**Kick-off: benchtop mixer for hanging cell-therapy bags**

Process groups in cell therapy need to keep a cell suspension mixed in its closed, flexible bag while they watch its weight. We will supply a benchtop bag mixer that works the bag gently from outside as it hangs. We expect to build 40 a year. It is a premium product: reliability and easy cleaning come before cost.

**Bag and mixing**
- Up to 3 kg, 240 mm wide and 90 mm thick when full. It must go in from the front or top.
- 30 N at each place where the machine presses on the bag, at up to 60 cycles a minute, for hours on end.
- Hanging height adjustable by at least 130 mm, without tools.
- The bag hangs from the force gauge that these labs already calibrate: 50 N, 62 x 128 x 34 mm, M6 load shaft, four M4 threads in its back on 44 x 90 mm. No side load may reach it.

**Place and supply**
- At most 750 mm wide, 900 mm deep and 1,200 mm high, with guards fitted and without the mains cord. At most 35 kg. Labs may drill their benches.
- 230 V mains, 100 W, IP21. It is wiped with mild disinfectant after each run.
- Speed is set at the machine; start and stop must work with gloves on.

**Safety**
- People reach in while it runs. A trapped hand may get 140 N and a wrist 160 N, after ISO/TS 15066.
- Side guards come off by hand. They and their supports leave 100 mm to anything that moves, after ISO 13854.

**Making**
We are a small machine and sheet-metal shop with TIG welding. Forty a year pays for no moulds or press tools, and our tumbler takes only small parts.

The designer's answer:

### What the bag asks for
A 90 mm bag needs more than 90 mm of free width when the machine is parked, and a real squeeze when it runs. A 3 kg bag pulls 30 N on the gauge. With about 6 N of hanger this stays below the gauge's 50 N.

The hard case is a hand. The front and top must stay open for the bag, so the force itself has to be harmless.

### How to move the liquid

| Choice | Taken | Set aside, and why |
|---|---|---|
| Mixing | Two pairs of rods, one above the other, closing in turn | Rocking tray: it carries the bag, so the gauge can't weigh it |
| Drive | One gearmotor and a crank | Four motors: timing rests on firmware, and a fault lets arms clash |
| Pinch limit | Preloaded spring in the connecting rod | Current limit alone: at the crank's dead centre a small torque gives a large force |
| Crank support | Own shaft in two bearings | Crank on the gearhead's shaft: it may take 400 N, and the spring's 300 N would pull beyond the shaft's middle |

Each rod stands on a 90 mm arm that swings 30° each way. Parked at mid-stroke, a pair leaves 106 mm of width. Along the whole length of its rods it closes to 23 mm and opens to 179 mm. As the lower pair closes the upper one opens, which drives the liquid up and down. All four rods are level.

The rods are 334 mm long and 15 mm thick. They reach about 140 mm past the hanger's centre, enough for half of a 240 mm bag.

### One crank, four rods
A 17.5 mm crank works a 35 mm lever on the upper left shaft: asin(17.5/35) = 30°. The crank alone sets the travel, so no end stops are needed. A parallel link joins 60 mm levers on the upper left and lower right shafts. Each of these turns its neighbour through equal spur gears, module 1.5 with 34 teeth.

- **Torque:** two rods at 30 N and 90 mm ask 5.4 N m. At mid-stroke the crank needs half, 2.7 N m, or about 3.3 with losses. The motor gives 0.19 x 50 x 0.8 = 7.6 N m at 60 rpm; the gearhead is rated for 6.
- **Connecting rod:** near the stroke's end it carries 5.4 N m / (35 mm x cos 30°) = 178 N, about 190 with friction.
- **Crank bearings:** the rod pulls 27.5 mm in front of the first 6805, and the two stand 20 mm apart. At the spring's 300 N the front one gets 300 x 47.5/20 = 713 N, against a static rating of about 2,900 N.
- **Rod shafts:** 140 N at a rod's tip puts 140 x 465/75 = 868 N on the front 6004, well within its rating.
- **Rods:** the same 140 N bends the bar above its weld to 140 x 331/331 mm³ = 140 MPa. Annealed 316 yields at about 205 MPa.

Each arm is drawn on a keyed 1:10 taper by an M6 screw, so the reversing load finds no play.

### Keeping a pinch harmless
The connecting rod is a plunger in a barrel, with one spring between two seats that gives to push and pull. Its rate is about 2.9 N/mm. Fitted 69 mm short of its free length, it holds 200 N. That is only 5% above the 190 N of mixing, so whether it stays still there is to be tested. It gives 35 mm, the crank's whole stroke, and ends at about 300 N.

It needs that full stroke when something holds a pair wide open. The arms then lean out 55°, and two level rods squeeze with 300 x 30.3/(2 x 90 x cos 55°) = 88 N at rest. Moving mass adds to this. Between the two rods of a pair I estimate 108 N at worst, with an inductive switch in the barrel that drops the motor's relay without the processor.

On each side the upper and the lower rod come no closer than √(55² + 118²) - 15 = 115 mm, so a wrist has the 100 mm that ISO 13854 asks for it. This is why all rods are level. If the upper left one fell 12° to the front, to set the liquid circling, it would close on the lower one to about 50 mm, and a wrist there could get an estimated 170 N or more. Its tip would stand only 40 mm from its shaft's axis, where the spring alone could give a hand 300 x 30.3/43 = 211 N. Level rods circle the liquid less; whether the cells stay suspended is to be tested. The processor also watches motor current, but no limit rests on it.

### Hanging and weighing
A 50 mm mast carries a sliding acetal sleeve and a 40 mm boom. A star knob with a cone point locks it at seven heights, 26 mm apart: 156 mm in all. Payload, gauge and hanger bend the mast with about 13 N m, or 13,000/2,690 mm³ = 5 MPa in the plain tube. A stay leads this moment into the right wall.

A spring in the mast pushes with 16 to 34 N against the boom's 24 N. Friction must hold the difference, and the height is set before a bag is hung. A boom loosened with a bag on would drop, so the sleeve needs a brake for over 24 + 30 - 16 = 38 N. A ball joint under the gauge lets the hanger find the plumb line, so a bag at rest puts no side load on it. A swinging bag still does.

### Housing and feet
The housing is closed and has no vents: 25 W through 0.7 m² at roughly 3 W/m²K warms it by 12 K. Its nose brings the front feet to within 63 mm of the hanging load. Lip seals sit flush with the front, where they are wiped and changed. The start and stop buttons have a facet at the front right corner; the touch panel is on the right side.

### Materials and processes for forty a year

| Pieces | Material | Process and what it asks |
|---|---|---|
| Housing sheets | 304, 1.5 mm; base 3 mm | Laser, rolls, brake, TIG; too large for the tumbler, so edges are broken by belt |
| Rear cover | 5052 | Laser, anodised |
| Frame, motor and seal plates | 6061 | Milled; related bearing seats bored in one set-up |
| Shafts, arms, rods | 316 | Turned or milled; shaft seats ground, rods welded to arms |
| Gears | C45 | Hobbed on a keyed arbor, so one gear fits all four shafts |
| Levers, crank, crankshaft | C45 | Milled or turned, broached |
| Spring barrel, plunger | 6061, 304 | Turned |
| Mast, riser, boom | 304 tube | Sawn, bent, welded |
| Sleeve | Acetal | Turned, milled |
| Hanger | 316 | Laser, turned, welded |
| Guards, brackets | Acrylic, 6061 tube | Laser; mandrel bends |

Gearmotor, driver, 24 V supply, relay, touch panel, buttons, bearings, seals and rod ends are bought. No made piece needs a mould or a press tool.

### Wires that move
The gauge lead runs inside boom and mast, where a coil takes up the height setting. It parts at a coupling in the sleeve's foot. The overload switch's lead rolls in a loop beside the connecting rod. The mains inlet stays on the housing when the rear cover comes off.

### Building and servicing
The shell is welded first. The drive is built between its plates on the bench, then slides in from the back over two pins. Mast and electronics follow, then the cover. Arms go on from the front, then boom and hanger. Guards come off by four thumb screws each.

### Check against the brief
- **Bag size:** met; 106 mm parked width for 90 mm, and about 2 x 141 = 282 mm of usable rod length about the hanger for 240 mm.
- **3 kg, 30 N, 60 cycles a minute:** met by calculation; 3.3 N m asked, 6 N m rated. Endurance is to be tested, and so is whether the connecting rod's spring, with only 5% in hand, stays still and whether level rods keep the cells suspended.
- **Height setting:** met, 6 x 26 = 156 mm against 130, by a star knob without tools.
- **Gauge:** mounting met, and range for the hanging weight, 30 + 6 = 36 N of 50; the rods' drag on the bag comes on top and is to be measured. No side load: met with the bag at rest, missed while kneading swings it. How much this disturbs the reading is to be tested. A linear bearing must guide the stem, which hangs from the gauge by a link with a ball joint at each end; the bearing's friction is to be tested too.
- **Envelope:** met; about 640 x 796 x 1,076 mm of 750 x 900 x 1,200 with guards on and the boom at its top.
- **Mass:** 30 kg estimated; to be weighed.
- **100 W:** the 24 V side takes 24 x (3.2 + 0.4) = 86 W at rated motor current; mains draw to be measured.
- **IP21:** to be tested, above all round the mast.
- **Hand, 140 N:** to be tested between the two rods of a pair. The estimate is 108 N, and 138 N if the switch fails. A spring from 240 to 410 N would add 120 x 110/410 = 32 N to both, and so miss by 30 N without the switch. Missed between the arms: halfway to their pivots the spring alone can give 300 x 30.3/(2 x 45 x cos 55°) = 176 N. A shield with slots for the rods must cover the arms, trap no finger itself and come off by hand for wiping, with a switch that keeps the motor's relay open while it is off.
- **Wrist, 160 N:** missed between the arms, where the same 176 N call for the shield. Between the two rods of a pair it is to be tested. Met between upper and lower rods, which stay 115 mm apart. Not shown, nor for a hand, between the upper rods and the hanger, which at its lowest setting leaves only about 43 mm to the left one and 67 mm to the right one: the force there is to be worked out, and if it is too high the hanger must stay higher.
- **100 mm at the guards:** met by the panels, about 130 mm at the closer one. Open at the left brackets: 102 mm as drawn leaves 2 mm for the bends and the welded shell, so their tolerances must be added up, or these brackets moved back too. Missed by the right brackets, which come nearer to the arms, though behind the housing's corner. They must move back, and the touch panel with them; how far is to be worked out.
- **Use:** met; the bag goes in from the front or top, speed is set on the touch panel, start and stop are 22 mm buttons whose 25 mm caps stand proud for gloved fingers, and the guards come off by hand.
- **Disinfectant:** to be tested. So is easy wiping: if a cloth can't reach the 5 mm gap behind the lowest arm, the arms must stand further forward.
- **Cost:** not costed.

Weak spots remain. The panels leave front, top and part of the height open, on the right also the rearmost 73 mm of the rods, and have no interlock. Alcohol would craze them, so the buyer must name the disinfectant; if it holds alcohol, the panels need another plastic, such as PETG. With the boom at its top and the centre of mass taken midway between the sides, about 295 N x 93/1,012 = 27 N sideways at the gauge tips the machine, so the base has two M6 nuts for bench anchors. Every machine must be bolted to its bench before use: the manual must say so, and two M6 x 120 threaded rods with washers and nuts, for benches up to 50 mm thick, come in the box. A shove of 100 N at the gauge then pulls on the base with (100 x 1,012 - 295 x 93)/93 = 793 N; whether its 3 mm sheet bears this is to be tested.

Not yet in the model below, and its release waits for them: the shield, brake, stem's guide, and the new places of the right brackets and touch panel.

design.py (build123d, millimetres) builds the pieces and their assembly, and ends with product, the parts list, where each made piece names the folder of its shop programs. Its other words: bodies: what moves as one, the first standing still; joins: how the copies of a body hold; joints: a tree, each at 0 in the pose drawn; after: joints that move first; holds_by: the pair that keeps a setting, or hand, or load; stops: copies that meet at the end of a range; loops: pins that close a linkage; couples: gears, screws, belts and cables; followers: pushed along until they touch; springs: their two ends; cables: drawn only; order: each copy with the way it comes from, and how far; show: about six seconds of the product at work; comes_out: pulls right out; slack: loose by nature, but captive; beside: lies by the product; carries: the load of its use; yearly: how many are made in a year; spec: the ratings, loads, sizes and flows of such a product; turn: leaves its place by turning; drives: what moves each axis; tools: tool points with their payload. Part 1 of 4:

FILE: design.py
"""Benchtop bag mixer: four rods knead a bag that hangs from a force gauge. One gearmotor rocks the rods
through a crank, a sprung connecting rod with an overload switch, a parallel link and two gear pairs. x right, y to the rear, z up."""
from math import acos, asin, atan2, cos, degrees, hypot, pi, radians, sin, tan

from build123d import *


# ---------------------------------------------------------------- housing
SHEET = 1.5
WELD_GAP = 0.15
FLOOR_Z = 45                        # lower edge of the shell
HALF_WIDTH, REAR_Y = 130, 357       # at that edge
LEAN = 3                            # sides, front and back lean inward
FACE_Z = 190                        # where the front face crosses y = 0
KNEE_Z, KNEE_R, SLOPE = 144, 30, 20
SHOULDER_Z, TOP_Z, BROW_DEPTH, FOLD_R = 490, 539, 33, 4.5
CROWN_Y, CROWN_R, CROWN_FALL = 218, 600, 10
KINK_Y, NOSE_Y, NOSE_TAPER, NOSE_R = -6, -186, 15, 40
FACET_WIDTH, FACET_DEPTH, FACET_Z, FACET_TIP_Z, FACET_FOLD_R = 70, 30, 340, 200, 3
BUTTON_HOLE, BUTTON_HEIGHTS = 22.3, (122, 48)           # IEC 60947-5-1 hole; start and stop, up the facet
PANEL_AT, PANEL_SIZE, PANEL_CUTOUT, PANEL_STUDS = (222, 356), (138, 132), (113, 109), (124, 118)
BASE_T = 3
BASE_TOP = FLOOR_Z + BASE_T
FEET = [(x * side, y) for x, y in ((74, -142), (108, 285)) for side in (-1, 1)]
REAR_FRAME_T, REAR_MARGIN = SHEET, 16
REAR_GASKET_T, REAR_GASKET_SET, COVER_GAP = 3, 2, 0.8      # the cover stops on the bodies of the clinch nuts
REAR_SCREW_HEIGHTS = (9, 159, 309, 459)
INLET_AT, INLET_CUTOUT, INLET_SCREWS = (86, 62), (28, 48), 40   # IEC 60320 C14 module
INLET_LAND, INLET_WINDOW = (50, 102), (54, 59)      # the inlet sits in a fixed corner of the rear frame, and the cover lifts off round it
COVER_STUD_AT, EARTH_STUDS_AT = (60, 210), ((92, 262), (92, 205), (108, 228))   # one stud for each earth lead
ANCHORS = ((0, -60), (0, 300))      # M6 weld nuts for the threaded rods that bolt it to the bench; these come in the box and are left out here
WELD_FLOAT = 1.5                    # slots and wide holes take up the scatter of the welded shell

# ---------------------------------------------------------------- rods and their shafts
BAG_X = -50                         # the plane in which the bag hangs
PAIR_Z, PAIR_PITCH = 257, 144
MODULE, TEETH, GEAR_WIDTH, GEAR_LENGTH, GEAR_HUB, BACKLASH = 1.5, 34, 12, 16, 32, 0.1
GEAR_CENTRES = MODULE * TEETH
STAGGER = 2.75 * 360 / TEETH        # left rods stand higher; at this angle four like gears mesh on their keys
ARM_LENGTH, ARM_OPEN, ARM_Y = 90, 25, -4
ARM_T, ARM_WEB, ARM_WIDTH, ARM_HUB, ARM_EYE, ARM_BLEND = 16, 14, 14, 28, 22, 10
ROD_D, ROD_LENGTH = 15, 334
ROD_SPIGOT, ROD_SPIGOT_LENGTH = 12, 10
SHAFT_D, COLLAR_D, COLLAR_LENGTH = 20, 25, 6        # bearing seats ground to k5
HUB_TAPER, NOSE_LENGTH, DRAW_UP, NOSE_KEY_FLOOR = 1 / 10, 15, 1, 6.1        # each arm is drawn on a ground taper, and touches no shoulder
TRACK_D, GEAR_BORE, LEVER_BORE, SEAT_LAND = 19, 21, 19, 4          # nothing is pushed over a seat of its own size
SHAFT_KEY, NOSE_KEY = (6, 3.5, 2.8, 14), (5, 3, 2.3, 12)           # DIN 6885: width, depth in shaft, depth in hub, length
CLIP_D, CLIP_T, CLIP_GROOVE, CLIP_RIM, CLIP_LUG = 19, 1.2, 1.3, 2.6, 3.9        # DIN 471
CAP_D, CAP_T, HUB_SCREW_HEAD, HUB_SCREW_LENGTH = 24, 6, 13.44, 20      # ISO 10642 M6
BEARING_D, BEARING_W, BEARING_SHOULDER = 42, 12, 37                # 6004
SEAL_D, SEAL_W = 30, 7                                             # DIN 3760
SEAL_COLLAR, SEAL_SHOULDER, CLIP_ROOM = 36, 24, (35, 10)
FACE_PLATE_R, FACE_PLATE_HOLE = 18, 37.5
PLAY, SLIDE, LEAD_IN, EDGE_BREAK = 0.03, 0.05, 0.5, 0.3

# ---------------------------------------------------------------- frame and linkage
FRAME_Y, FRONT_T, PLATE_T, FRAME_WIDTH, FRAME_TOP, PLATE_R = 30, 15, 12, 108, 446, 8
SPACER_D, SPACER_LENGTH, SPIGOT_D, SPIGOT_LENGTH = 16, 60, 10, 4
REAR_PLATE_Y = FRAME_Y + FRONT_T + SPACER_LENGTH
MOTOR_PLATE_Y = REAR_PLATE_Y + PLATE_T + SPACER_LENGTH
COLLAR_Y = FRAME_Y + BEARING_W
GEAR_Y = COLLAR_Y + COLLAR_LENGTH
POST_X, POST_Z, FOOT_SCREW_X, DOWEL_D, DOWEL_DEPTH = 42, 31, 38, 4, 7
DOWEL_SLOT = (5, DOWEL_D + PLAY)    # the lower dowel locates the seal plate; the upper one, in a slot, only keeps it from turning
BASE_PIN, BASE_PIN_NOTCH = (6, 10), (6.2, 9)       # the frame plates slide home over two pins in the base
FOOT_WINDOW, FOOT_WINDOW_Z, MID_WINDOW, CRANK_WINDOW, WINDOW_R = (80, 136), 146, (70, 64), (64, 136), 12
SEAL_PLATE_WIDTH, SEAL_PLATE_Z, FACE_SCREW_PITCH, SEAL_SCREW_SEAT = 104, (200, 458), 121, 7
FACE_GASKET_T, FACE_GASKET_SET, FACE_PAD = 1.2, 0.8, 9      # pads round the screws are the gasket's stops
THROW, LEVER_LENGTH, LINK_LEVER, LEVER_ANGLE, CONROD_LENGTH = 17.5, 35, 60, -1.5, 297      # the arms of a pair close to 13
LEVER_Y, LEVER_T, PIN_SPACER_T, SLIT = 122, 12, 3, 2
LEVER_HUB, LEVER_TAIL, CRANK_HUB, CRANK_TAIL, PIN_EYE, CLAMP_INSET = 34, 25, 26, 21, 18, 7.5
FLAG_WIDTH, FLAG_REACH, FLAG_T, FLAG_BLEND = 10, 39, 2, 3.5
BALL_W, ROD_END_REACH, ROD_END_NUT, LINK_AF = 12, 42, 20, 14       # ISO 12240-4 rod ends, size 8
LINK_INSET, LINK_THREAD = ROD_END_NUT + 4, 20
LINK_Y = LEVER_Y + LEVER_T + PIN_SPACER_T
CONROD_Y = LINK_Y + BALL_W
CRANK_Y = CONROD_Y + BALL_W + PIN_SPACER_T
IDLER_END_Y, DRIVE_END_Y = REAR_PLATE_Y + BEARING_W + SEAT_LAND, LEVER_Y + LEVER_T + 3
MOTOR_POSTS, MOTOR_PLATE = (90, 76), (108, 94)
GEARHEAD_PILOT, GEARHEAD_PCD, OUTPUT_D, OUTPUT_LENGTH = 40, 52, 14, 25     # 60 mm planetary frame
MOTOR_BOSS, BOSS_LIP, PILOT_DEPTH, GEARHEAD_SCREW_SEAT = (62, 22), (34, 2), 5, 8
GEARHEAD_Y = MOTOR_PLATE_Y + PLATE_T + MOTOR_BOSS[1]
JOURNAL_D, CRANK_BEARING_D, CRANK_BEARING_W, JOURNAL_COLLAR = 25, 37, 7, 28        # 6805, seats ground to k5
CRANK_KEY, OUTPUT_SOCKET, BROACH_RUN_OUT = (5, 3, 2.3, 10), 22, (19.5, 3, 2.5)     # DIN 6885; the recess: across, wide, and from the socket's floor
BEARING_RING = (GEARHEAD_PILOT - 0.2, BOSS_LIP[0], 1.7)
SENSOR_R, SENSOR_SCREWS = 45, 19

# ---------------------------------------------------------------- spring in the connecting rod
LINK_SPRING = {"wire": 2.6, "outer": 23, "active_coils": 19, "free_length": 175, "fitted_length": 106}     # 2.9 N/mm, from 200 to 300 N
LINK_GIVE = 2 * THROW               # the crank's whole stroke, each way
SPRING_FROM, SPRING_FLANGE, SPRING_HUB, SEAT_PLAY = 95, 2, 17, 0.2      # the spring's room begins 95 from the crank pin
SPRING_ROOM = LINK_SPRING["fitted_length"] + 2 * SPRING_FLANGE
PLUNGER_D, PLUNGER_FLATS, PLUNGER_FLATS_AT, PLUNGER_NECK, PLUNGER_FLANGE = 12, (10, 10), -44, (14.5, 4), (17.5, 3)
PLUNGER_CLIP, PLUNGER_GROOVE = (11.5, 1, 1.8, 3.3), 1.1            # DIN 471
BARREL_D, BARREL_BORE, BARREL_THREAD, BARREL_PITCH, BARREL_TAPPED = 32, 25.5, 27, 1.5, 13
BARREL_HOLLOW, BARREL_SHOULDER, BARREL_TAIL, BARREL_FLATS = 20, 14, 25, (22, 8)
PLUG_D, PLUG_NOSE, PLUG_RELIEF, PLUG_FLANGE, PLUG_BORE, PLUG_PINS = 25, 2.5, (24.7, 2.5), 5, 20, (3, 26, 2.5)
TRIP_D, TRIP_PITCH, TRIP_LENGTH, TRIP_GAP, TRIP_SEAT = 5, 0.5, 25, 0.6, (10, 1)      # inductive switch, M5 x 0.5

# ---------------------------------------------------------------- mast, gauge and hanger
MAST_AT, MAST_D, MAST_WALL, MAST_TOP = (64, 98), 50, 1.5, 754
MAST_SEAT = MAST_D + 0.5            # room for the raw tube
SOCKET_SIZE, SOCKET_HEIGHT, SOCKET_DEPTH, SOCKET_WAY, SOCKET_SCREWS = 65, 55, 30, 36, 50
SOCKET_PORT_Z, SOCKET_PIN_Z, MAST_PIN_HOLE = 14, 42, 4      # a cone point in the hole clamps the mast
GLAND_THREAD, GLAND_PITCH, GLAND_LENGTH = 12, 1.5, 22       # EN 60423
MAST_FOOT = BASE_TOP + SOCKET_HEIGHT - SOCKET_DEPTH
STAY_T, STAY_WIDTH, STAY_Z, STAY_MARGIN = 2, 66, 531, 10
STAY_OPENING, STAY_TAB, STAY_TAB_SET, STAY_CLAMP_Z = 54, 40, 2, 490     # the tab is bent 2 degrees further than it sits
STAY_SCREW_HEIGHTS, STAY_ARM_SCREWS = (410, 450, 472), (155, 205)       # up and along the right side
RING_D, RING_T, RING_HOLE, RING_BARB, RING_SKIRT = 62, 6, 54, 0.5, 7
RING_LUG = 14       # two lugs of this width carry the barb
KNOB_Z, BOSS_D, BOSS_HOLE, BOSS_LENGTH = 629, 13.9, 14, 10
GUIDE_Z, GUIDE_TIP, KNOB_TIP, KNOB_POINT = 590, (5.5, 4.2), (6, 8), 1.5
SLEEVE_D, SLEEVE_COLLAR, COLLAR_Z, COLLAR_HEIGHT = 46, 60, 884, 16          # it slides in the narrowest tube to EN ISO 1127 D3/T3
SLEEVE_FOOT, SLEEVE_WAY, RISER_DEPTH, COLLAR_SCREWS, RISER_PIN_HOLE = 485, 25, 100, (45, 135), 3.5
GROOVE_WIDTH, GROOVE_DEPTH, INDEX_D, INDEX_CONE, INDEX_PITCH, INDEX_COUNT, TICK = 6.3, 3, 8.3, 8, 26, 7, (1.5, 0.8)
MAST_DOWN, MAST_UP, KNOB_RELEASE = COLLAR_Z - MAST_TOP, INDEX_PITCH, 3 * 360
MAST_SPRING = {"wire": 2.5, "outer": 42.5, "active_coils": 56, "free_length": 585, "fitted_length": SLEEVE_FOOT - MAST_FOOT}      # 16 to 34 N
BOOM_D, BOOM_WALL, BOOM_Z, BOOM_R, ELBOW_RUN = 40, 1.5, 986, 80, 76
GAUGE_SIZE, GAUGE_Y, GAUGE_SCREWS, GAUGE_PLATE_T, LOAD_SHAFT = (62, 128, 34), -193, (44, 90), 3, 12
GROMMET_HOLE, GROMMET_FROM_END = 13, 40
COUPLING, COUPLING_HOLDER = (10, 64), 12        # M8 plug and socket in the gauge's lead
HANGER_Y = GAUGE_Y - LOAD_SHAFT
STEM_D, UPPER_STEM, LOWER_STEM, SWIVEL_BODY, SWIVEL_NECK = 10, 42, 66, 20, 11
STEM_TOP = BOOM_Z - GAUGE_SIZE[1] / 2 - 3
SWIVEL_Z = STEM_TOP - UPPER_STEM - SWIVEL_BODY
HANGER_SIZE, HANGER_T, HANGER_Z, HANGER_TURN, HANGER_EYE = (84, 114), 4, 739, -38, 10
CLAMP_T, CLAMP_EDGES, PEG_PITCH, PEG_HEAD, PEG_LENGTH, PEG_HOLE = 3, (-30, 20), 52, (22, 17), 22, 6.1

# ---------------------------------------------------------------- guards
GUARDS_ON = False
GUARD_SIZE, GUARD_T, GUARD_R = (154, 346), 6, 6
GUARD_NOTCH = [(0, 66), (74, 105), (74, 236), (0, 274)]
GUARD_PITCH, GUARD_HOLES_AT, THUMB_STUD, THUMB_FLOAT = (112, 280), (76, 156), 16, 0.2
GUARDS_AT, GUARD_TURN = ((177, -190), (-228, -164)), -2.7
SEAT_HEIGHT, RIGHT_SEAT, LEFT_SEAT, BRACKET_SCREWS = 424, 87, 170, 50       # of the upper brackets' front screws, up and along each side
BRACKET_TUBE, BRACKET_WALL, BRACKET_R, BRACKET_JOG, BRACKET_WEB, BRACKET_REACH, BRACKET_END = 16, 1.5, 48, 160, 64, 196, 12
DRIVER_HOLE, RIVET_NUT, KEEPER = 10, (7, 10, 1, 9), (10, 5, 1)
BRACKETS_AT, BRACKETS_TURN, BRACKET_NEST = (-41, 5), 15, (20, 26)

# ---------------------------------------------------------------- electrics
RACK_X, RACK_Y, RACK_T, RACK_SIZE, RACK_FOOT, RACK_LIP = 30, 168, 2, (156, 350), 32, 16
RACK_FOOT_SCREWS, RACK_FOOT_X = (20, 78, 136), 20
SUPPLY_AT, SUPPLY_SIZE, SUPPLY_SCREWS = (78, 98), (97, 159, 30), 78
DRIVER_AT, DRIVER_SIZE, DRIVER_SCREWS = (52, 288), (60, 104, 24), (48, 94)
RELAY_AT, RELAY_SIZE, RELAY_SCREWS = (116, 288), (28, 34, 36), 46
BOARD_AT, BOARD_SIZE, BOARD_T, BOARD_SCREWS, STANDOFF_LENGTH = (78, 288), (110, 80), 1.6, (100, 70), 10
BOARD_R, BOARD_HOLE = 3, 3.2
BUTTON_CLIP_Z, SENSOR_CLIP_AT, TRIP_CLIP_AT = 392, (46, 100), (22, 176)
RACK_PORTS, RACK_PORT_D = ((50, 208), (116, 208)), 22
BOARD_SOCKETS = {"supply": (36, -33), "relay": (18.5, -33), "driver": (-4, -33), "overload": (-19, -33), "sensor": (-30, -33),
                 "panel": (8, 33), "start": (-13, 33), "stop": (-32, 33), "gauge": (-49, 0)}
RELAY_TABS, STAR_WASHER = (14, 8), (8, 4.3, 0.5)

COARSE = {3: 0.5, 4: 0.7, 5: 0.8, 6: 1, 8: 1.25}
CLEARANCE = {3: 3.4, 4: 4.5, 5: 5.5, 6: 6.6, 8: 9}
CLINCH_HOLE, CLINCH_NUT = {3: 4.2, 4: 5.4, 5: 6.4}, {3: (6.3, 1.5), 4: (7.9, 2), 5: (8.7, 2)}
STANDING, HANGING = (Align.CENTER, Align.CENTER, Align.MIN), (Align.CENTER, Align.CENTER, Align.MAX)


# ================================================================ places worked out from the sizes
def polar(r, angle):
    return Vector(r * cos(radians(angle)), r * sin(radians(angle)))


def heading(v):
    return degrees(atan2(v.Y, v.X))


def grid(size, at=(0, 0)):
    return [(at[0] + i * size[0] / 2, at[1] + j * size[1] / 2) for i in (-1, 1) for j in (-1, 1)]


def half_width(z, inset=0):
    return HALF_WIDTH - (z - FLOOR_Z) * tan(radians(LEAN)) - inset / cos(radians(LEAN))


def face_y(z, inset=0):
    return (z - FACE_Z) * tan(radians(LEAN)) + inset / cos(radians(LEAN))


def rear_y(z):
    return REAR_Y - (z - FLOOR_Z) * tan(radians(LEAN))


def slope_z(y):
    return KNEE_Z + (y - face_y(KNEE_Z)) * tan(radians(SLOPE))


def crown_z(y):
    return TOP_Z - (y - CROWN_Y) * tan(radians(CROWN_FALL))


def nose_x(y, inset=0):
    return HALF_WIDTH + (y - KINK_Y) * tan(radians(NOSE_TAPER)) - inset / cos(radians(NOSE_TAPER))


def seam_y(z):
    """Where the upright nose skirt meets a leaning side."""
    return KINK_Y - (HALF_WIDTH - half_width(z)) / tan(radians(NOSE_TAPER))


def toward_front(at, y, turn=0):
    """A place on an axis along y: local z points to the front, local x at an angle as seen from there."""
    way = polar(1, turn)
    return Plane((at.X, y, at.Y), (way.X, 0, way.Y), (0, -1, 0)).location


def toward_rear(at, y, turn=0):
    return toward_front(at, y, turn) * Rot(180, 0, 0)


KNEE, SHOULDER = Vector(face_y(KNEE_Z), KNEE_Z), Vector(face_y(SHOULDER_Z), SHOULDER_Z)
BROW, CROWN = Vector(face_y(TOP_Z) + BROW_DEPTH, TOP_Z), Vector(CROWN_Y, TOP_Z)
TAIL_Z = crown_z(rear_y(crown_z(rear_y(TOP_Z))))
TAIL = Vector(rear_y(TAIL_Z), TAIL_Z)
REAR_HEIGHT = (crown_z(TAIL.X - SHEET - REAR_GASKET_SET) - SHEET - BASE_TOP - 0.35) / cos(radians(LEAN))
BROW_ANGLE = heading(BROW - SHOULDER)
FOLDS = ((KNEE, KNEE_R), (SHOULDER, FOLD_R), (BROW, FOLD_R), (CROWN, CROWN_R))


def skin_plane(point, angle):
    """The outer face of a flat of the front panel, through a point of its side view."""
    return Plane((0, *tuple(point)[:2]), (1, 0, 0), (0, -sin(radians(angle)), cos(radians(angle))))


SLOPE_PLANE, FACE_PLANE = skin_plane(KNEE, SLOPE), skin_plane(Vector(0, FACE_Z), 90 - LEAN)
BROW_PLANE, TAIL_PLANE = skin_plane(SHOULDER, BROW_ANGLE), skin_plane(TAIL, -CROWN_FALL)
LEFT_PLANE = Plane((-HALF_WIDTH, 0, FLOOR_Z), (0, 1, 0), (cos(radians(LEAN)), 0, -sin(radians(LEAN))))
RIGHT_PLANE = Plane((HALF_WIDTH, 0, FLOOR_Z), (0, 1, 0), (cos(radians(LEAN)), 0, sin(radians(LEAN)))).offset(-SHEET)
COVER_PLANE = Plane((0, rear_y(BASE_TOP), BASE_TOP + 0.35), (1, 0, 0), (0, -cos(radians(LEAN)), -sin(radians(LEAN))))


def on(plane, point):
    return tuple(plane.to_local_coords(Vector(point)))[:2]


def corner(z, across=0, back=0):
    """A point inside the shell, measured from its front right edge."""
    return Vector(half_width(z, SHEET) - across, face_y(z, SHEET) + back, z)


def under_brow(across=0, back=0):
    low, high = corner(0, across, back), corner(TOP_Z, across, back)
    return BROW_PLANE.offset(-SHEET).intersect(Axis(low, high - low))


FACET_LEFT, FACET_RIGHT, FACET_TIP = corner(FACET_Z, FACET_WIDTH), corner(FACET_Z, 0, FACET_DEPTH), corner(FACET_TIP_Z)
FACET_TOP_LEFT, FACET_TOP_RIGHT = under_brow(FACET_WIDTH), under_brow(0, FACET_DEPTH)
FACET_PLANE = Plane(FACET_LEFT, FACET_RIGHT - FACET_LEFT, (FACET_RIGHT - FACET_LEFT).cross(FACET_TOP_LEFT - FACET_LEFT))
FACET_SPAN = (FACET_RIGHT - FACET_LEFT).length
BUTTONS = [(FACET_SPAN / 2 + h * on(FACET_PLANE, FACET_TOP_LEFT)[0] / on(FACET_PLANE, FACET_TOP_LEFT)[1], h) for h in BUTTON_HEIGHTS]
REAR_SCREWS = [(side * (half_width(BASE_TOP + h, SHEET) - REAR_MARGIN / 2 - 1), h) for h in REAR_SCREW_HEIGHTS for side in (-1, 1)]

PAIRS = [Vector(BAG_X, PAIR_Z + k * PAIR_PITCH) for k in (0, 1)]
PIVOTS = [p + polar(side * GEAR_CENTRES / 2, -STAGGER) for p in PAIRS for side in (-1, 1)]
LOWER_RIGHT, UPPER_LEFT = PIVOTS[1:3]       # the two shafts that the linkage drives
SHAFTS = [(pivot, 90 - side * ARM_OPEN) for pivot, side in zip(PIVOTS, (-1, 1, -1, 1))]
FRAME_POSTS = [p + Vector(POST_X, POST_Z) * side for p in PAIRS for side in (-1, 1)]
DOWELS = [PAIRS[0] + Vector(POST_X, -POST_Z), PAIRS[1] + Vector(-POST_X, POST_Z)]
SEAL_PLATE_MID = Vector(BAG_X, sum(SEAL_PLATE_Z) / 2)
FACE_SCREWS = [(BAG_X + side * POST_X, SEAL_PLATE_MID.Y - FACE_Z + k * FACE_SCREW_PITCH) for k in (-1, 0, 1) for side in (-1, 1)]
FACE_HOLES = [on(FACE_PLANE, (p.X, face_y(p.Y), p.Y)) for p in PIVOTS]
FRAME_FOOT = Vector(BAG_X, BASE_TOP)
BASE_PINS = [(BAG_X, y) for y in (FRAME_Y + FRONT_T / 2, REAR_PLATE_Y + PLATE_T / 2)]
FRAME_SCREWS = [(x + side * FOOT_SCREW_X, y) for x, y in BASE_PINS for side in (-1, 1)]

SWING = degrees(asin(THROW / LEVER_LENGTH))
LINK_LENGTH = (UPPER_LEFT - LOWER_RIGHT).length
CRANK_AT = UPPER_LEFT + polar(LEVER_LENGTH * cos(radians(SWING)), LEVER_ANGLE) + polar(CONROD_LENGTH, LEVER_ANGLE - 90)
CONROD_PIN = UPPER_LEFT + polar(LEVER_LENGTH, LEVER_ANGLE)
LOWER_PIN, UPPER_PIN = (at + polar(LINK_LEVER, LEVER_ANGLE) for at in (LOWER_RIGHT, UPPER_LEFT))
PIN_DISTANCE = (CONROD_PIN - CRANK_AT).length
CRANK_ANGLE = heading(CONROD_PIN - CRANK_AT) - degrees(acos((THROW ** 2 + PIN_DISTANCE ** 2 - CONROD_LENGTH ** 2) / (2 * THROW * PIN_DISTANCE)))
CRANK_TOP, CRANK_BOTTOM = (LEVER_ANGLE + side * 90 - CRANK_ANGLE for side in (1, -1))      # turns to the dead centres
CRANK_PIN = CRANK_AT + polar(THROW, CRANK_ANGLE)
MOTOR_POSTS_AT = [CRANK_AT + Vector(p) for p in grid(MOTOR_POSTS)]
GEARHEAD_SCREWS = [polar(GEARHEAD_PCD / 2, 45 + 90 * k) for k in range(4)]
SENSOR_HOLES = [(SENSOR_R, side * SENSOR_SCREWS / 2) for side in (-1, 1)]

GUARD_HOLES = grid(GUARD_PITCH, GUARD_HOLES_AT)
RIGHT_NUTS, LEFT_NUTS = ([(y + back, SEAT_HEIGHT - drop) for drop in (0, GUARD_PITCH[0]) for back in (0, BRACKET_SCREWS)] for y in (RIGHT_SEAT, LEFT_SEAT))
STAY_ARM = [(y, STAY_SCREW_HEIGHTS[1]) for y in STAY_ARM_SCREWS]
STAY_SCREWS = [(MAST_AT[1], h) for h in STAY_SCREW_HEIGHTS] + STAY_ARM
INLET_HOLES = [(INLET_AT[0] + side * INLET_SCREWS / 2, INLET_AT[1]) for side in (-1, 1)]

BOOM_REACH = Vector(BAG_X, GAUGE_Y + GAUGE_PLATE_T) - Vector(MAST_AT)
BOOM_MITRE = -90 - heading(BOOM_REACH)
BOOM_LENGTH = BOOM_REACH.length - BOOM_R - ELBOW_RUN - 2 * WELD_GAP
INDEX_HEIGHTS = [KNOB_Z - SLEEVE_FOOT - MAST_UP + k * INDEX_PITCH for k in range(INDEX_COUNT)]
TICK_HEIGHTS = [z + MAST_TOP - KNOB_Z for z in INDEX_HEIGHTS[:-1]]
GROOVE_ENDS = (GUIDE_Z - SLEEVE_FOOT - MAST_UP + (GROOVE_WIDTH - GUIDE_TIP[0]) / 2, INDEX_HEIGHTS[-1])
PIN_Z, RISER_FOOT = COLLAR_Z + COLLAR_HEIGHT / 2, COLLAR_Z + COLLAR_HEIGHT - RISER_DEPTH
STEM_SLOT = HANGER_Z + HANGER_SIZE[1] / 2 - (SWIVEL_Z - SWIVEL_NECK - LOWER_STEM)


# ================================================================ shared features
def tapped_hole(size, depth):
    """A blind thread, with its core drilled three pitches deeper."""
    Hole(size / 2, depth)
    Hole(round(size - COARSE[size], 1) / 2, depth + 3 * COARSE[size])


def seat(diameter, depth=None):
    """A fitting bore with its lead-in."""
    CounterSinkHole(diameter / 2, diameter / 2 + LEAD_IN, depth, 90)


def keyway(bore, key, length):
    Box(bore / 2 + key[2], key[0], length, align=(Align.MIN, Align.CENTER, Align.MIN), mode=Mode.SUBTRACT)


def nearest(sketch, point):
    return sketch.vertices().sort_by_distance(Vector(point))[0]


def end_rims(part):
    """The round edges on the two end faces of a turned piece."""
    levels = part.edges().filter_by(GeomType.CIRCLE).group_by(Axis.Z)
    return levels[0] + levels[-1]


def flat_rims(part):
    """The cut edges on the two faces of a flat blank."""
    faces = part.faces().sort_by(Axis.Z)
    return faces[0].edges() + faces[-1].edges()


# ================================================================ housing
# The stainless sheets are too large for the tumbler: their open edges are broken with a belt, by hand, when they are polished.
def side_outline(last_corners):
    """A side in its own plane: up the back, over the top and down the front to the nose."""
    up = lambda p: Vector(p.X, (p.Y - FLOOR_Z) / cos(radians(LEAN)))
    seam_z = slope_z(seam_y(slope_z(seam_y(slope_z(seam_y(KNEE_Z))))))
    seam = [Vector(seam_y(seam_z) + 0.25, slope_z(seam_y(seam_z) + 0.25)), Vector(KINK_Y + 0.25, FLOOR_Z)]
    with BuildSketch() as outline:
        Polygon(*map(up, [Vector(REAR_Y, FLOOR_Z), TAIL, CROWN, BROW, *last_corners, KNEE, *seam]))
        for fold, radius in FOLDS:
            if fold is not SHOULDER or fold in last_corners:
                fillet(nearest(outline, up(fold)), radius)
    return outline.sketch


def make_left_side():
    with BuildPart() as side:
        extrude(side_outline([SHOULDER]), SHEET)
        chamfer(flat_rims(side), EDGE_BREAK)
        with Locations(LEFT_NUTS):
            Hole(CLINCH_HOLE[5] / 2)
    return side.part


def make_right_side():
    edge = [FACET_TOP_RIGHT + BROW_PLANE.z_dir * SHEET, FACET_TOP_RIGHT, FACET_RIGHT, FACET_TIP, FACET_TIP + FACE_PLANE.z_dir * SHEET]
    with BuildPart() as side:
        extrude(side_outline([Vector(p.Y, p.Z + SHEET * sin(radians(LEAN))) for p in edge]), SHEET)
        chamfer(flat_rims(side), EDGE_BREAK)
        with BuildSketch():
            with Locations(PANEL_AT):
                RectangleRounded(*PANEL_CUTOUT, 2)
            with Locations(grid(PANEL_STUDS, PANEL_AT)):
                Circle(CLEARANCE[4] / 2)
            with Locations(STAY_SCREWS):
                Circle((5 + WELD_FLOAT) / 2)
        extrude(amount=SHEET, mode=Mode.SUBTRACT)
        with Locations(RIGHT_NUTS):
            Hole(CLINCH_HOLE[5] / 2)
    return side.part


def make_front_panel():
    """Nose, front face, brow and top in one strip, welded between the sides."""
    inset = SHEET + WELD_GAP
    start, end = NOSE_Y - 20, REAR_Y + 20
    with BuildPart() as panel:
        with BuildSketch(Plane.YZ) as section:
            Polygon((end, 0), (end, crown_z(end)), CROWN, BROW, SHOULDER, KNEE, (start, slope_z(start)), (start, 0))
            for fold, radius in FOLDS:
                fillet(nearest(section, fold), radius)
            offset(amount=-SHEET, mode=Mode.SUBTRACT)
        extrude(amount=HALF_WIDTH, both=True)
        with BuildSketch(Plane.XZ):
            Polygon(*[(side * half_width(z, inset), z) for side, z in ((-1, FLOOR_Z), (1, FLOOR_Z), (1, TOP_Z + 1), (-1, TOP_Z + 1))])
        extrude(amount=end, both=True, mode=Mode.INTERSECT)
        split(bisect_by=Plane(TAIL_PLANE.origin, z_dir=-TAIL_PLANE.y_dir))
        split(bisect_by=Plane.XZ.offset(-(REAR_Y + 1)))
        split(bisect_by=Plane.XZ.offset(-(start + 5)), keep=Keep.BOTTOM)
        # the nose lies inside its skirt
        tip, root = NOSE_Y + inset + 0.1, KINK_Y - 8
        rim = [on(SLOPE_PLANE, (side * nose_x(y, inset + 0.1), y, slope_z(y))) for side, y in ((-1, tip), (1, tip), (1, root), (-1, root))]
        with BuildSketch(SLOPE_PLANE) as waste:
            with Locations((0, rim[2][1])):
                Rectangle(3 * HALF_WIDTH, -1.3 * NOSE_Y, align=(Align.CENTER, Align.MAX))
            Polygon(*rim, mode=Mode.SUBTRACT)
            fillet([nearest(waste, p) for p in rim[:2]], NOSE_R - SHEET + 0.5)
        extrude(amount=2 * SHEET, both=True, mode=Mode.SUBTRACT)
        # the corner that the facet closes
        with BuildSketch(FACE_PLANE):
            tip, left, top = (Vector(on(FACE_PLANE, p)) for p in (FACET_TIP, FACET_LEFT, FACET_TOP_LEFT))
            top += (top - left).normalized() * 3
            Polygon(tip, (HALF_WIDTH, tip.Y), (HALF_WIDTH, top.Y), top, left)
        extrude(amount=3 * SHEET, both=True, mode=Mode.SUBTRACT)
        with BuildSketch(BROW_PLANE):
            left, right = (Vector(on(BROW_PLANE, p)) for p in (FACET_TOP_LEFT, FACET_TOP_RIGHT))
            Polygon(left, left - Vector(0, 2), (HALF_WIDTH, left.Y - 2), (HALF_WIDTH, right.Y), right)
        extrude(amount=3 * SHEET, both=True, mode=Mode.SUBTRACT)
        with Locations(FACE_PLANE):
            with Locations(FACE_HOLES):     # a bead of silicone fills the gap round each collar of the seal plate
                Hole(SEAL_COLLAR / 2 + WELD_FLOAT, 2 * SHEET)
            with Locations(FACE_SCREWS):    # drilled after welding, from the base and its pins
                Hole((4 + WELD_FLOAT) / 2, 2 * SHEET)
        with Locations((*MAST_AT, TOP_Z)):
            Hole(RING_HOLE / 2, 2 * SHEET)
        chamfer(panel.edges().filter_by(Axis.X).sort_by(Axis.Y)[-1], EDGE_BREAK)      # the rear edge; the others lie in welds
    return panel.part


def make_face_plate():
    """It lies on the front face, round the four shafts and under the six screws of the drive."""
    with BuildPart() as plate:
        with BuildSketch(), Locations((BAG_X, SEAL_PLATE_MID.Y - FACE_Z)):
            RectangleRounded(SEAL_PLATE_WIDTH, SEAL_PLATE_Z[1] - SEAL_PLATE_Z[0], FACE_PLATE_R)
        extrude(amount=SHEET)
        with Locations(FACE_HOLES):
            Hole(FACE_PLATE_HOLE / 2)
        chamfer(plate.faces().sort_by(Axis.Z)[-1].edges(), EDGE_BREAK)
        with Locations(FACE_SCREWS):
            Hole(CLEARANCE[4] / 2)
    return plate.part


def make_nose_skirt():
    with BuildPart() as skirt:
        with BuildSketch(Plane.XY.offset(FLOOR_Z)) as plan:
            Polygon((-nose_x(NOSE_Y), NOSE_Y), (nose_x(NOSE_Y), NOSE_Y), (nose_x(20), 20), (-nose_x(20), 20))
            fillet(plan.vertices().group_by(Axis.Y)[0], NOSE_R)
            offset(amount=-SHEET, mode=Mode.SUBTRACT)
        extrude(amount=KNEE_Z)
        split(bisect_by=SLOPE_PLANE, keep=Keep.BOTTOM)
        chamfer(skirt.faces().filter_by(Plane.XY)[0].outer_wire().edges(), EDGE_BREAK)      # the lower edge; the others lie in welds
        split(bisect_by=Plane.XZ)
        for side in (-1, 1):
            low, high = (Vector(side * half_width(z), seam_y(z), z) for z in (FLOOR_Z, KNEE_Z))
            outward = Vector(side * cos(radians(NOSE_TAPER)), -sin(radians(NOSE_TAPER)), 0)
            split(bisect_by=Plane(low, z_dir=outward.cross(high - low) * side).offset(0.25))
    return skirt.part


def make_button_facet():
    """The facet for the buttons, and below a fold the gusset that runs out into the corner."""
    left, right, tip = (FACET_PLANE.to_local_coords(p) for p in (FACET_TOP_LEFT, FACET_TOP_RIGHT, FACET_TIP))
    fold = degrees(atan2(tip.Z, -tip.Y))
    run = (FACET_FOLD_R + SHEET) * tan(radians(fold / 2))
    ends = [(WELD_GAP, run), (FACET_SPAN - WELD_GAP, run)]
    hinge = Axis((0, run, FACET_FOLD_R + SHEET), (-1, 0, 0))
    with BuildPart() as facet:
        with BuildSketch():
            Polygon(*ends, (right.X - WELD_GAP, right.Y - 2 * WELD_GAP), (left.X + WELD_GAP, left.Y - WELD_GAP))
            with Locations(BUTTONS):
                Circle(BUTTON_HOLE / 2, mode=Mode.SUBTRACT)
        extrude(amount=SHEET)
        revolve(facet.faces().sort_by(Axis.Y)[0], hinge, fold)
        with BuildSketch(Plane.XY.rotated((-fold, 0, 0))):
            Polygon((2 * WELD_GAP, -run), (tip.X - 0.8, -hypot(tip.Y, tip.Z) + 3), (tip.X - 0.1, -hypot(tip.Y, tip.Z) + 3), (FACET_SPAN - WELD_GAP, -run))
        extrude(amount=SHEET)
    return facet.part


def make_base_plate():
    inset = SHEET + WELD_GAP
    half = half_width(BASE_TOP, inset)
    kink = KINK_Y - (nose_x(KINK_Y, inset) - half) / tan(radians(NOSE_TAPER))
    right = [(nose_x(NOSE_Y + inset, inset), NOSE_Y + inset), (half, kink), (half, rear_y(BASE_TOP))]
    with BuildPart() as base:
        with BuildSketch() as plan:
            Polygon(*right, *[(-x, y) for x, y in reversed(right)])
            fillet(plan.vertices().group_by(Axis.Y)[0], NOSE_R - inset)
        extrude(amount=BASE_T)
        chamfer(flat_rims(base), EDGE_BREAK)
        with BuildSketch(), Locations(FRAME_SCREWS):
            SlotCenterToCenter(2 * WELD_FLOAT, CLEARANCE[6], rotation=90)
        extrude(amount=BASE_T, mode=Mode.SUBTRACT)
        with Locations(FEET):
            Hole(CLEARANCE[8] / 2)
        with Locations(grid((SOCKET_SCREWS, SOCKET_SCREWS), MAST_AT)):
            Hole(CLEARANCE[6] / 2)
        with Locations([(RACK_X + RACK_FOOT_X, RACK_Y + y) for y in RACK_FOOT_SCREWS]):
            Hole(CLEARANCE[5] / 2)
        with Locations(EARTH_STUDS_AT):
            Hole(4 / 2)
        with Locations(BASE_PINS):
            Hole(BASE_PIN[0] / 2)
        with Locations(ANCHORS):
            Hole(CLEARANCE[6] / 2)
    return base.part


def rear_outline(inset):
    """The back of the housing, so far inside its opening."""
    low, high = inset, REAR_HEIGHT - inset
    return [(side * half_width(BASE_TOP + h * cos(radians(LEAN)), SHEET + WELD_GAP + inset), h) for side, h in ((-1, low), (1, low), (1, high), (-1, high))]


def rear_border(inset):
    """The rim round the rear opening, with the land for the mains inlet in its lower right corner."""
    with BuildSketch() as opening:
        Polygon(*rear_outline(REAR_MARGIN))
        with Locations(INLET_LAND):
            Rectangle(HALF_WIDTH, INLET_LAND[1], align=(Align.MIN, Align.MAX), mode=Mode.SUBTRACT)
        fillet(opening.vertices(), 10)
    with BuildSketch() as border:
        Polygon(*rear_outline(inset))
        add(opening.sketch, mode=Mode.SUBTRACT)
    return border.sketch


def make_rear_frame():
    with BuildPart() as frame:
        with BuildSketch():
            add(rear_border(0))
            with Locations(INLET_AT):
                RectangleRounded(*INLET_CUTOUT, 1, mode=Mode.SUBTRACT)
        extrude(amount=REAR_FRAME_T)
        with Locations(REAR_SCREWS):
            Hole(CLINCH_HOLE[4] / 2)
        with Locations(INLET_HOLES):
            Hole(CLINCH_HOLE[3] / 2)
    return frame.part


def make_rear_gasket():
    with BuildPart() as gasket:
        with BuildSketch():
            add(rear_border(COVER_GAP))
            with Locations(INLET_AT):
                RectangleRounded(*INLET_WINDOW, 3, mode=Mode.SUBTRACT)
        extrude(amount=REAR_GASKET_T)
        with Locations(REAR_SCREWS):
            Hole(CLINCH_NUT[4][0] / 2)
    return gasket.part


def make_rear_cover():
    """It has no vents: 25 W leave through 0.7 m2 of shell, at about 12 K."""
    with BuildPart() as cover:
        with BuildSketch() as outline:
            Polygon(*rear_outline(COVER_GAP))
            fillet(outline.vertices(), 2)
            with Locations(INLET_AT):
                RectangleRounded(*INLET_WINDOW, 3, mode=Mode.SUBTRACT)
        extrude(amount=SHEET)
        chamfer(flat_rims(cover), EDGE_BREAK)
        with Locations(REAR_SCREWS):
            Hole(CLEARANCE[4] / 2)
        with Locations(COVER_STUD_AT):
            Hole(4 / 2)
    return cover.part


# ================================================================ frame
def frame_blank(thickness):
    """A bearing plate standing on its lower edge, with the notch and the two screws that hold it to the base."""
    with BuildPart() as plate:
        with BuildSketch() as outline:
            Rectangle(FRAME_WIDTH, FRAME_TOP - BASE_TOP, align=(Align.CENTER, Align.MIN))
            fillet(outline.vertices().group_by(Axis.Y)[-1], PLATE_R)
            SlotOverall(2 * BASE_PIN_NOTCH[1], BASE_PIN_NOTCH[0], rotation=90, mode=Mode.SUBTRACT)
        extrude(amount=thickness)
        with BuildSketch(), Locations(in_frame([SEAL_PLATE_MID])):
            RectangleRounded(*MID_WINDOW, WINDOW_R)
        extrude(amount=thickness, mode=Mode.SUBTRACT)
        with Locations(Plane.XZ), Locations((0, thickness / 2)), GridLocations(2 * FOOT_SCREW_X, 0, 2, 1):
            tapped_hole(6, 15)
    return plate.part


def in_frame(points, z=0):
    return [(p.X - FRAME_FOOT.X, p.Y - FRAME_FOOT.Y, z) for p in points]


def from_below(points):
    return [Pos(p) * Rot(180, 0, 0) for p in points]


def make_front_frame_plate():
    with BuildPart() as plate:
        add(frame_blank(FRONT_T))
        with BuildSketch(), Locations(in_frame([Vector(BAG_X, FOOT_WINDOW_Z)])):
            RectangleRounded(*FOOT_WINDOW, WINDOW_R)
        extrude(amount=FRONT_T, mode=Mode.SUBTRACT)
        with Locations(in_frame(PIVOTS, FRONT_T)):
            seat(BEARING_D, BEARING_W)
            Hole(BEARING_SHOULDER / 2)
        with Locations(in_frame(DOWELS, FRONT_T)):
            seat(DOWEL_D)
        with Locations(from_below(in_frame(FRAME_POSTS))):
            seat(SPIGOT_D, SPIGOT_LENGTH + 0.5)
            Hole(CLEARANCE[6] / 2)
    return plate.part


def make_rear_frame_plate():
    with BuildPart() as plate:
        add(frame_blank(PLATE_T))
        with Locations(from_below(in_frame(PIVOTS))):
            seat(BEARING_D)
        with Locations(in_frame(FRAME_POSTS, PLATE_T) + from_below(in_frame(MOTOR_POSTS_AT))):
            seat(SPIGOT_D, SPIGOT_LENGTH + 0.5)
            Hole(CLEARANCE[6] / 2)
        with BuildSketch(), Locations(in_frame([Vector(BAG_X, FOOT_WINDOW_Z)])):
            RectangleRounded(*CRANK_WINDOW, WINDOW_R)
        extrude(amount=PLATE_T, mode=Mode.SUBTRACT)
    return plate.part


MOTOR_PLATE_T = GEARHEAD_Y - MOTOR_PLATE_Y
CRANK_BEARINGS_Y = (MOTOR_PLATE_Y + BOSS_LIP[1], GEARHEAD_Y - PILOT_DEPTH - CRANK_BEARING_W)


def make_motor_plate():
    """Its boss holds the two bearings of the crankshaft, and centres the gearhead on them."""
    with BuildPart() as plate:
        with BuildSketch(Plane.XY.offset(MOTOR_BOSS[1])):
            RectangleRounded(*MOTOR_PLATE, PLATE_R)
        extrude(amount=PLATE_T)
        Cylinder(MOTOR_BOSS[0] / 2, MOTOR_BOSS[1], align=STANDING)
        with Locations(from_below([(0, 0, 0)])):
            seat(GEARHEAD_PILOT, PILOT_DEPTH)
            Hole(BOSS_LIP[0] / 2)
        with Locations(from_below([(0, 0, PILOT_DEPTH)])):
            Hole(CRANK_BEARING_D / 2, MOTOR_PLATE_T - PILOT_DEPTH - BOSS_LIP[1])
            Cone(CRANK_BEARING_D / 2, CRANK_BEARING_D / 2 + LEAD_IN, LEAD_IN, align=HANGING, mode=Mode.SUBTRACT)
        with Locations((0, 0, MOTOR_PLATE_T)):
            with Locations(GEARHEAD_SCREWS):
                CounterBoreHole(CLEARANCE[5] / 2, 9.5 / 2, GEARHEAD_SCREW_SEAT)
            with Locations(grid(MOTOR_POSTS)):
                seat(SPIGOT_D, SPIGOT_LENGTH + 0.5)
                Hole(CLEARANCE[6] / 2)
            with Locations(SENSOR_HOLES):
                Hole(3 / 2)
    return plate.part


def make_frame_spacer():
    with BuildPart() as spacer:
        Cylinder(SPACER_D / 2, SPACER_LENGTH)
        Cylinder((SPIGOT_D - PLAY) / 2, SPACER_LENGTH + 2 * SPIGOT_LENGTH)
        chamfer(end_rims(spacer), LEAD_IN)
        with Locations(Rot(0, 0, 0), Rot(180, 0, 0)), Locations((0, 0, SPACER_LENGTH / 2 + SPIGOT_LENGTH)):
            tapped_hole(6, 15)
    return spacer.part


SEAL_PLACE = toward_front(SEAL_PLATE_MID, FRAME_Y)
SEAL_FACE = Plane(SEAL_PLACE.inverse() * FACE_PLANE.offset(-SHEET - FACE_GASKET_SET).location)
SEAL_PLATE_T = FRAME_Y - face_y(SEAL_PLATE_Z[0], SHEET + FACE_GASKET_SET)
SEAL_TOPS = [round(FRAME_Y - face_y(p.Y - SEAL_COLLAR / 2, -SHEET), 1) for p in PIVOTS]      # each collar is flush with the face plate at its lower edge


def in_seal_plate(points, z=0):
    return [(p.X - SEAL_PLATE_MID.X, p.Y - SEAL_PLATE_MID.Y, z) for p in points]


def dowel_slot():
    """It points at the other dowel, and so takes up the scatter of their distance."""
    with BuildSketch() as slot, Locations(in_seal_plate(DOWELS[1:])):
        SlotOverall(*DOWEL_SLOT, rotation=heading(DOWELS[1] - DOWELS[0]))
    return slot.sketch


def make_seal_plate():
    """Retains the front bearings and bears on the leaning front panel. Its collars bring the four lip seals out to the skin, where they are wiped and changed."""
    with BuildPart() as plate:
        with BuildSketch():
            RectangleRounded(SEAL_PLATE_WIDTH, SEAL_PLATE_Z[1] - SEAL_PLATE_Z[0], PLATE_R)
            RectangleRounded(*MID_WINDOW, WINDOW_R, mode=Mode.SUBTRACT)
        extrude(amount=SEAL_PLATE_T + 1)
        split(bisect_by=SEAL_FACE, keep=Keep.BOTTOM)
        with Locations(SEAL_FACE):
            with Locations(FACE_SCREWS):
                Cylinder(FACE_PAD / 2, 2 * FACE_GASKET_SET)
            with Locations(FACE_HOLES):
                Cylinder(SEAL_COLLAR / 2, 2 * SEAL_W)
        with Locations([(x, y, top) for (x, y, _), top in zip(in_seal_plate(PIVOTS), SEAL_TOPS)]):
            Cylinder(SEAL_COLLAR / 2 + 1, SEAL_W, align=STANDING, mode=Mode.SUBTRACT)
            seat(SEAL_D, SEAL_W)
        with Locations(from_below(in_seal_plate(PIVOTS))):
            Hole(CLIP_ROOM[0] / 2, CLIP_ROOM[1])
            Hole(SEAL_SHOULDER / 2)
        with Locations(from_below(in_seal_plate(DOWELS[:1]))):
            seat(DOWEL_D, DOWEL_DEPTH)
        extrude(dowel_slot(), DOWEL_DEPTH, mode=Mode.SUBTRACT)
        chamfer(plate.faces().sort_by(Axis.Z)[0].inner_wires().sort_by_distance(in_seal_plate(DOWELS)[1])[0].edges(), LEAD_IN)
        with Locations(in_seal_plate(FRAME_POSTS, SEAL_PLATE_T)):
            CounterBoreHole(CLEARANCE[6] / 2, 11 / 2, SEAL_PLATE_T - SEAL_SCREW_SEAT)
        with Locations(SEAL_FACE.offset(FACE_GASKET_SET)), Locations(FACE_SCREWS):
            tapped_hole(4, 10)
    return plate.part


def make_face_gasket():
    with BuildPart() as gasket:
        with BuildSketch(), Locations((BAG_X, SEAL_PLATE_MID.Y - FACE_Z)):
            RectangleRounded(SEAL_PLATE_WIDTH, SEAL_PLATE_Z[1] - SEAL_PLATE_Z[0], PLATE_R)
        extrude(amount=FACE_GASKET_T)
        with Locations(FACE_HOLES):
            Hole(SEAL_COLLAR / 2)
        with Locations(FACE_SCREWS):
            Hole(FACE_PAD / 2 + 0.5)
    return gasket.part


# ================================================================ shafts, gears and linkage
SHAFT_Y = ARM_Y - NOSE_LENGTH       # each shaft is measured from its front end
CLIP_GROOVES = (FRAME_Y - CLIP_T - 0.05 - SHAFT_Y, REAR_PLATE_Y + BEARING_W + CLIP_T + 0.05 - CLIP_GROOVE - SHAFT_Y)
NOSE_KEY_AT, GEAR_KEY_AT = NOSE_LENGTH / 2, GEAR_Y + GEAR_LENGTH / 2 - SHAFT_Y
LEVER_KEY_AT = DRIVE_END_Y - 1.5 - SHAFT_KEY[3] / 2 - SHAFT_Y
HUB_THREAD = 16


def nose_d(y):
    """Diameter of the taper on which an arm sits; it runs out into the seal's track just behind the arm."""
    return TRACK_D - HUB_TAPER * (ARM_Y + DRAW_UP - y)


NOSE = [(nose_d(SHAFT_Y) / 2, 0), (TRACK_D / 2, NOSE_LENGTH + DRAW_UP)]

def shaft_keys(driven):
    """Place, floor and key of each keyseat."""
    return ([(NOSE_KEY_AT, NOSE_KEY_FLOOR, NOSE_KEY), (GEAR_KEY_AT, GEAR_BORE / 2 - SHAFT_KEY[1], SHAFT_KEY)]
            + [(LEVER_KEY_AT, LEVER_BORE / 2 - SHAFT_KEY[1], SHAFT_KEY)] * driven)


def shaft_seats(driven):
    """Diameter, start and end of the seats, from the nose and from the rear end to the collar: seal and bearing; lever, bearing and gear."""
    track_end, gear_end = FRAME_Y - SEAT_LAND, REAR_PLATE_Y - 1
    front = [(TRACK_D, ARM_Y + DRAW_UP, track_end), (SHAFT_D, track_end, COLLAR_Y)]
    step = LEVER_Y + LEAD_IN if driven else IDLER_END_Y     # the lever's shoulder, or the shaft's end
    rear = [(LEVER_BORE - PLAY, DRIVE_END_Y, step)] * driven + [(SHAFT_D, step, gear_end), (GEAR_BORE - PLAY, gear_end, GEAR_Y)]
    return [[(diameter, start - SHAFT_Y, end - SHAFT_Y) for diameter, start, end in seats] for seats in (front, rear)]


def seats_outline(seats, stock=0, collar=COLLAR_D):
    """Radius and length along these seats, with stock for grinding. A taper leads on to each, from a shoulder or from the seat before."""
    outline, last = [], 0
    for diameter, start, end in seats:
        radius, slope = diameter / 2, 2 if end > start else -2
        if radius - last > 2 * LEAD_IN:
            outline.append((radius - LEAD_IN, start))
        else:
            outline[-1] = (last + stock, start + slope * stock)
        outline += [(radius + stock, start + slope * (LEAD_IN + stock)), (radius + stock, end)]
        last = radius
    return outline + [(collar / 2, end)]


def shaft_outlines(driven, stock=0):
    front, rear = (seats_outline(seats, stock) for seats in shaft_seats(driven))
    return [(radius + stock, z) for radius, z in NOSE] + front[2:], rear


def keyseat(at, floor, key):
    with BuildSketch(Plane.YZ.offset(floor)) as slot, Locations((0, at)):
        SlotOverall(key[3], key[0], rotation=90)
    extrude(slot.sketch, key[0], mode=Mode.SUBTRACT)


def rod_shaft(driven):
    front, rear = shaft_outlines(driven)
    with BuildPart() as shaft:
        with BuildSketch(Plane.XZ):
            Polygon((0, 0), *front, *reversed(rear), (0, rear[0][1]))
            with Locations([(CLIP_D / 2, z) for z in CLIP_GROOVES]):
                Rectangle(2, CLIP_GROOVE, align=Align.MIN, mode=Mode.SUBTRACT)
        revolve(axis=Axis.Z)
        for place in shaft_keys(driven):
            keyseat(*place)
        with Locations(Rot(180, 0, 0)):
            tapped_hole(6, HUB_THREAD)
    return shaft.part


def make_drive_shaft():
    return rod_shaft(driven=True)


def make_idler_shaft():
    return rod_shaft(driven=False)


def make_gear():
    """A tooth stands on the keyway's centre line: it is hobbed on a keyed arbor."""
    pitch, pressure = GEAR_CENTRES / 2, radians(20)
    base, root, tip = pitch * cos(pressure), pitch - 1.25 * MODULE, pitch + MODULE
    involute = lambda r: degrees(tan(acos(base / r)) - acos(base / r))
    half = lambda r: 90 / TEETH - degrees(BACKLASH / 2 / pitch) + involute(pitch) - involute(max(r, base))
    radii = [root, base + 0.3, pitch, (pitch + tip) / 2, tip]
    with BuildPart() as gear:
        with BuildSketch():
            with BuildLine():
                for tooth in (k * 360 / TEETH for k in range(TEETH)):
                    rising = Spline([polar(r, tooth - half(r)) for r in radii])
                    falling = Spline([polar(r, tooth + half(r)) for r in reversed(radii)])
                    RadiusArc(rising @ 1, falling @ 0, -tip)
                    RadiusArc(falling @ 1, polar(root, tooth + 360 / TEETH - half(root)), -root)
            make_face()
        extrude(amount=GEAR_WIDTH)
        Cylinder(GEAR_HUB / 2, GEAR_LENGTH, align=STANDING)
        with Locations(Rot(180, 0, 0), Pos(0, 0, GEAR_LENGTH)):
            seat(GEAR_BORE)
        keyway(GEAR_BORE, SHAFT_KEY, GEAR_LENGTH)
    return gear.part


def bush(outside, bore, length):
    with BuildPart() as ring:
        Cylinder(outside / 2, length, align=STANDING)
        Hole(bore / 2)
    return ring.part


GEAR_SLEEVE = (COLLAR_D, GEAR_BORE + 0.25, REAR_PLATE_Y - GEAR_Y - GEAR_LENGTH - 0.1)
PIN_SPACER, LONG_PIN_SPACER = (12, 8.2, PIN_SPACER_T), (14, 8.2, PIN_SPACER_T + BALL_W)


def make_gear_sleeve():
    return bush(*GEAR_SLEEVE)


def make_pin_spacer():
    return bush(*PIN_SPACER)


def make_long_pin_spacer():
    return bush(*LONG_PIN_SPACER)


def make_bearing_ring():
    return bush(*BEARING_RING)


def clamp_outline(length, hub, tail):
    """A lever's plan: a square tail for the clamp screw, tapering to the eye of its pin."""
    shoulder, eye = Vector(10, hub / 2), Vector(length, 0)
    touch = eye + polar(PIN_EYE / 2, heading(shoulder - eye) - degrees(acos(PIN_EYE / 2 / (shoulder - eye).length)))
    with BuildSketch() as outline:
        with BuildLine():
            flanks = Polyline(touch, shoulder, (-tail, hub / 2), (-tail, -hub / 2), (shoulder.X, -shoulder.Y), (touch.X, -touch.Y))
            ThreePointArc(flanks @ 1, (length + PIN_EYE / 2, 0), touch)
        make_face()
        fillet(outline.vertices().filter_by_position(Axis.X, -tail, shoulder.X), 2)
    return outline.sketch


def clamp_features(length, hub, tail, bore):
    """Bore, pin thread, slit and clamp screw of a lever."""
    with Locations(Rot(180, 0, 0), Pos(0, 0, LEVER_T)):
        seat(bore)
    with Locations((length, 0)):
        Hole(8 / 2)
    Box(tail, SLIT, LEVER_T, align=(Align.MAX, Align.CENTER, Align.MIN), mode=Mode.SUBTRACT)
    with Locations(Pos(CLAMP_INSET - tail, hub / 2, LEVER_T / 2) * Rot(-90, 0, 0)):
        Hole(5 / 2)
        Hole(CLEARANCE[5] / 2, hub / 2)


LEVER_KEYWAYS = (90 - ARM_OPEN - LEVER_ANGLE, 270 - ARM_OPEN + LEVER_ANGLE)     # one for each shaft: the upper lever is turned over


def make_lever():
    """The parallel link is pinned at its eye; the inner thread, on the upper lever, takes the connecting rod."""
    with BuildPart() as lever:
        extrude(clamp_outline(LINK_LEVER, LEVER_HUB, LEVER_TAIL), LEVER_T)
        clamp_features(LINK_LEVER, LEVER_HUB, LEVER_TAIL, LEVER_BORE)
        with Locations((LEVER_LENGTH, 0)):
            Hole(8 / 2)
        with Locations([Rot(0, 0, turn) for turn in LEVER_KEYWAYS]):
            keyway(LEVER_BORE, SHAFT_KEY, LEVER_T)
    return lever.part


def flag_outline():
    with BuildSketch() as outline:
        add(clamp_outline(THROW, CRANK_HUB, CRANK_TAIL))
        RectangleRounded(FLAG_REACH, FLAG_WIDTH, 2, align=(Align.MIN, Align.CENTER))
        fillet([nearest(outline, (THROW + PIN_EYE / 2, side * FLAG_WIDTH / 2)) for side in (-1, 1)], FLAG_BLEND)
    return outline.sketch


def make_crank():
    """The fin beyond its eye is the flag for the park sensor."""
    with BuildPart() as crank:
        extrude(clamp_outline(THROW, CRANK_HUB, CRANK_TAIL), LEVER_T, (0, 0, 1))
        extrude(Pos(0, 0, LEVER_T) * flag_outline(), FLAG_T, (0, 0, -1))
        clamp_features(THROW, CRANK_HUB, CRANK_TAIL, OUTPUT_D)
        keyway(OUTPUT_D, CRANK_KEY, LEVER_T)
    return crank.part


CRANKSHAFT_LENGTH = CRANK_BEARINGS_Y[1] + CRANK_BEARING_W - CRANK_Y
CRANKSHAFT_SEATS = ([(OUTPUT_D - PLAY, 0, LEVER_T), (JOURNAL_D, LEVER_T, CRANK_BEARINGS_Y[0] + CRANK_BEARING_W - CRANK_Y)],
                    [(JOURNAL_D, CRANKSHAFT_LENGTH, CRANKSHAFT_LENGTH - CRANK_BEARING_W)])
CRANK_KEYSEAT, SOCKET_FLOOR = (LEVER_T / 2, OUTPUT_D / 2 - CRANK_KEY[1], CRANK_KEY), CRANKSHAFT_LENGTH - OUTPUT_SOCKET
RUN_OUT_AT = SOCKET_FLOOR + BROACH_RUN_OUT[2]


def make_crankshaft():
    """Its two bearings take the connecting rod's force; the gearhead's shaft slides into its keyed socket, and gives torque only."""
    front, rear = (seats_outline(seats, collar=JOURNAL_COLLAR) for seats in CRANKSHAFT_SEATS)
    with BuildPart() as shaft:
        with BuildSketch(Plane.XZ):
            Polygon((0, 0), *front, *reversed(rear), (0, CRANKSHAFT_LENGTH))
        revolve(axis=Axis.Z)
        keyseat(*CRANK_KEYSEAT)
        with Locations((0, 0, CRANKSHAFT_LENGTH)):
            seat(OUTPUT_D, OUTPUT_SOCKET)
        with Locations((0, 0, RUN_OUT_AT)):
            Cylinder(BROACH_RUN_OUT[0] / 2, BROACH_RUN_OUT[1], align=STANDING, mode=Mode.SUBTRACT)
            keyway(OUTPUT_D, NOSE_KEY, OUTPUT_SOCKET)
    return shaft.part


LINK_BAR = LINK_LENGTH - 2 * LINK_INSET
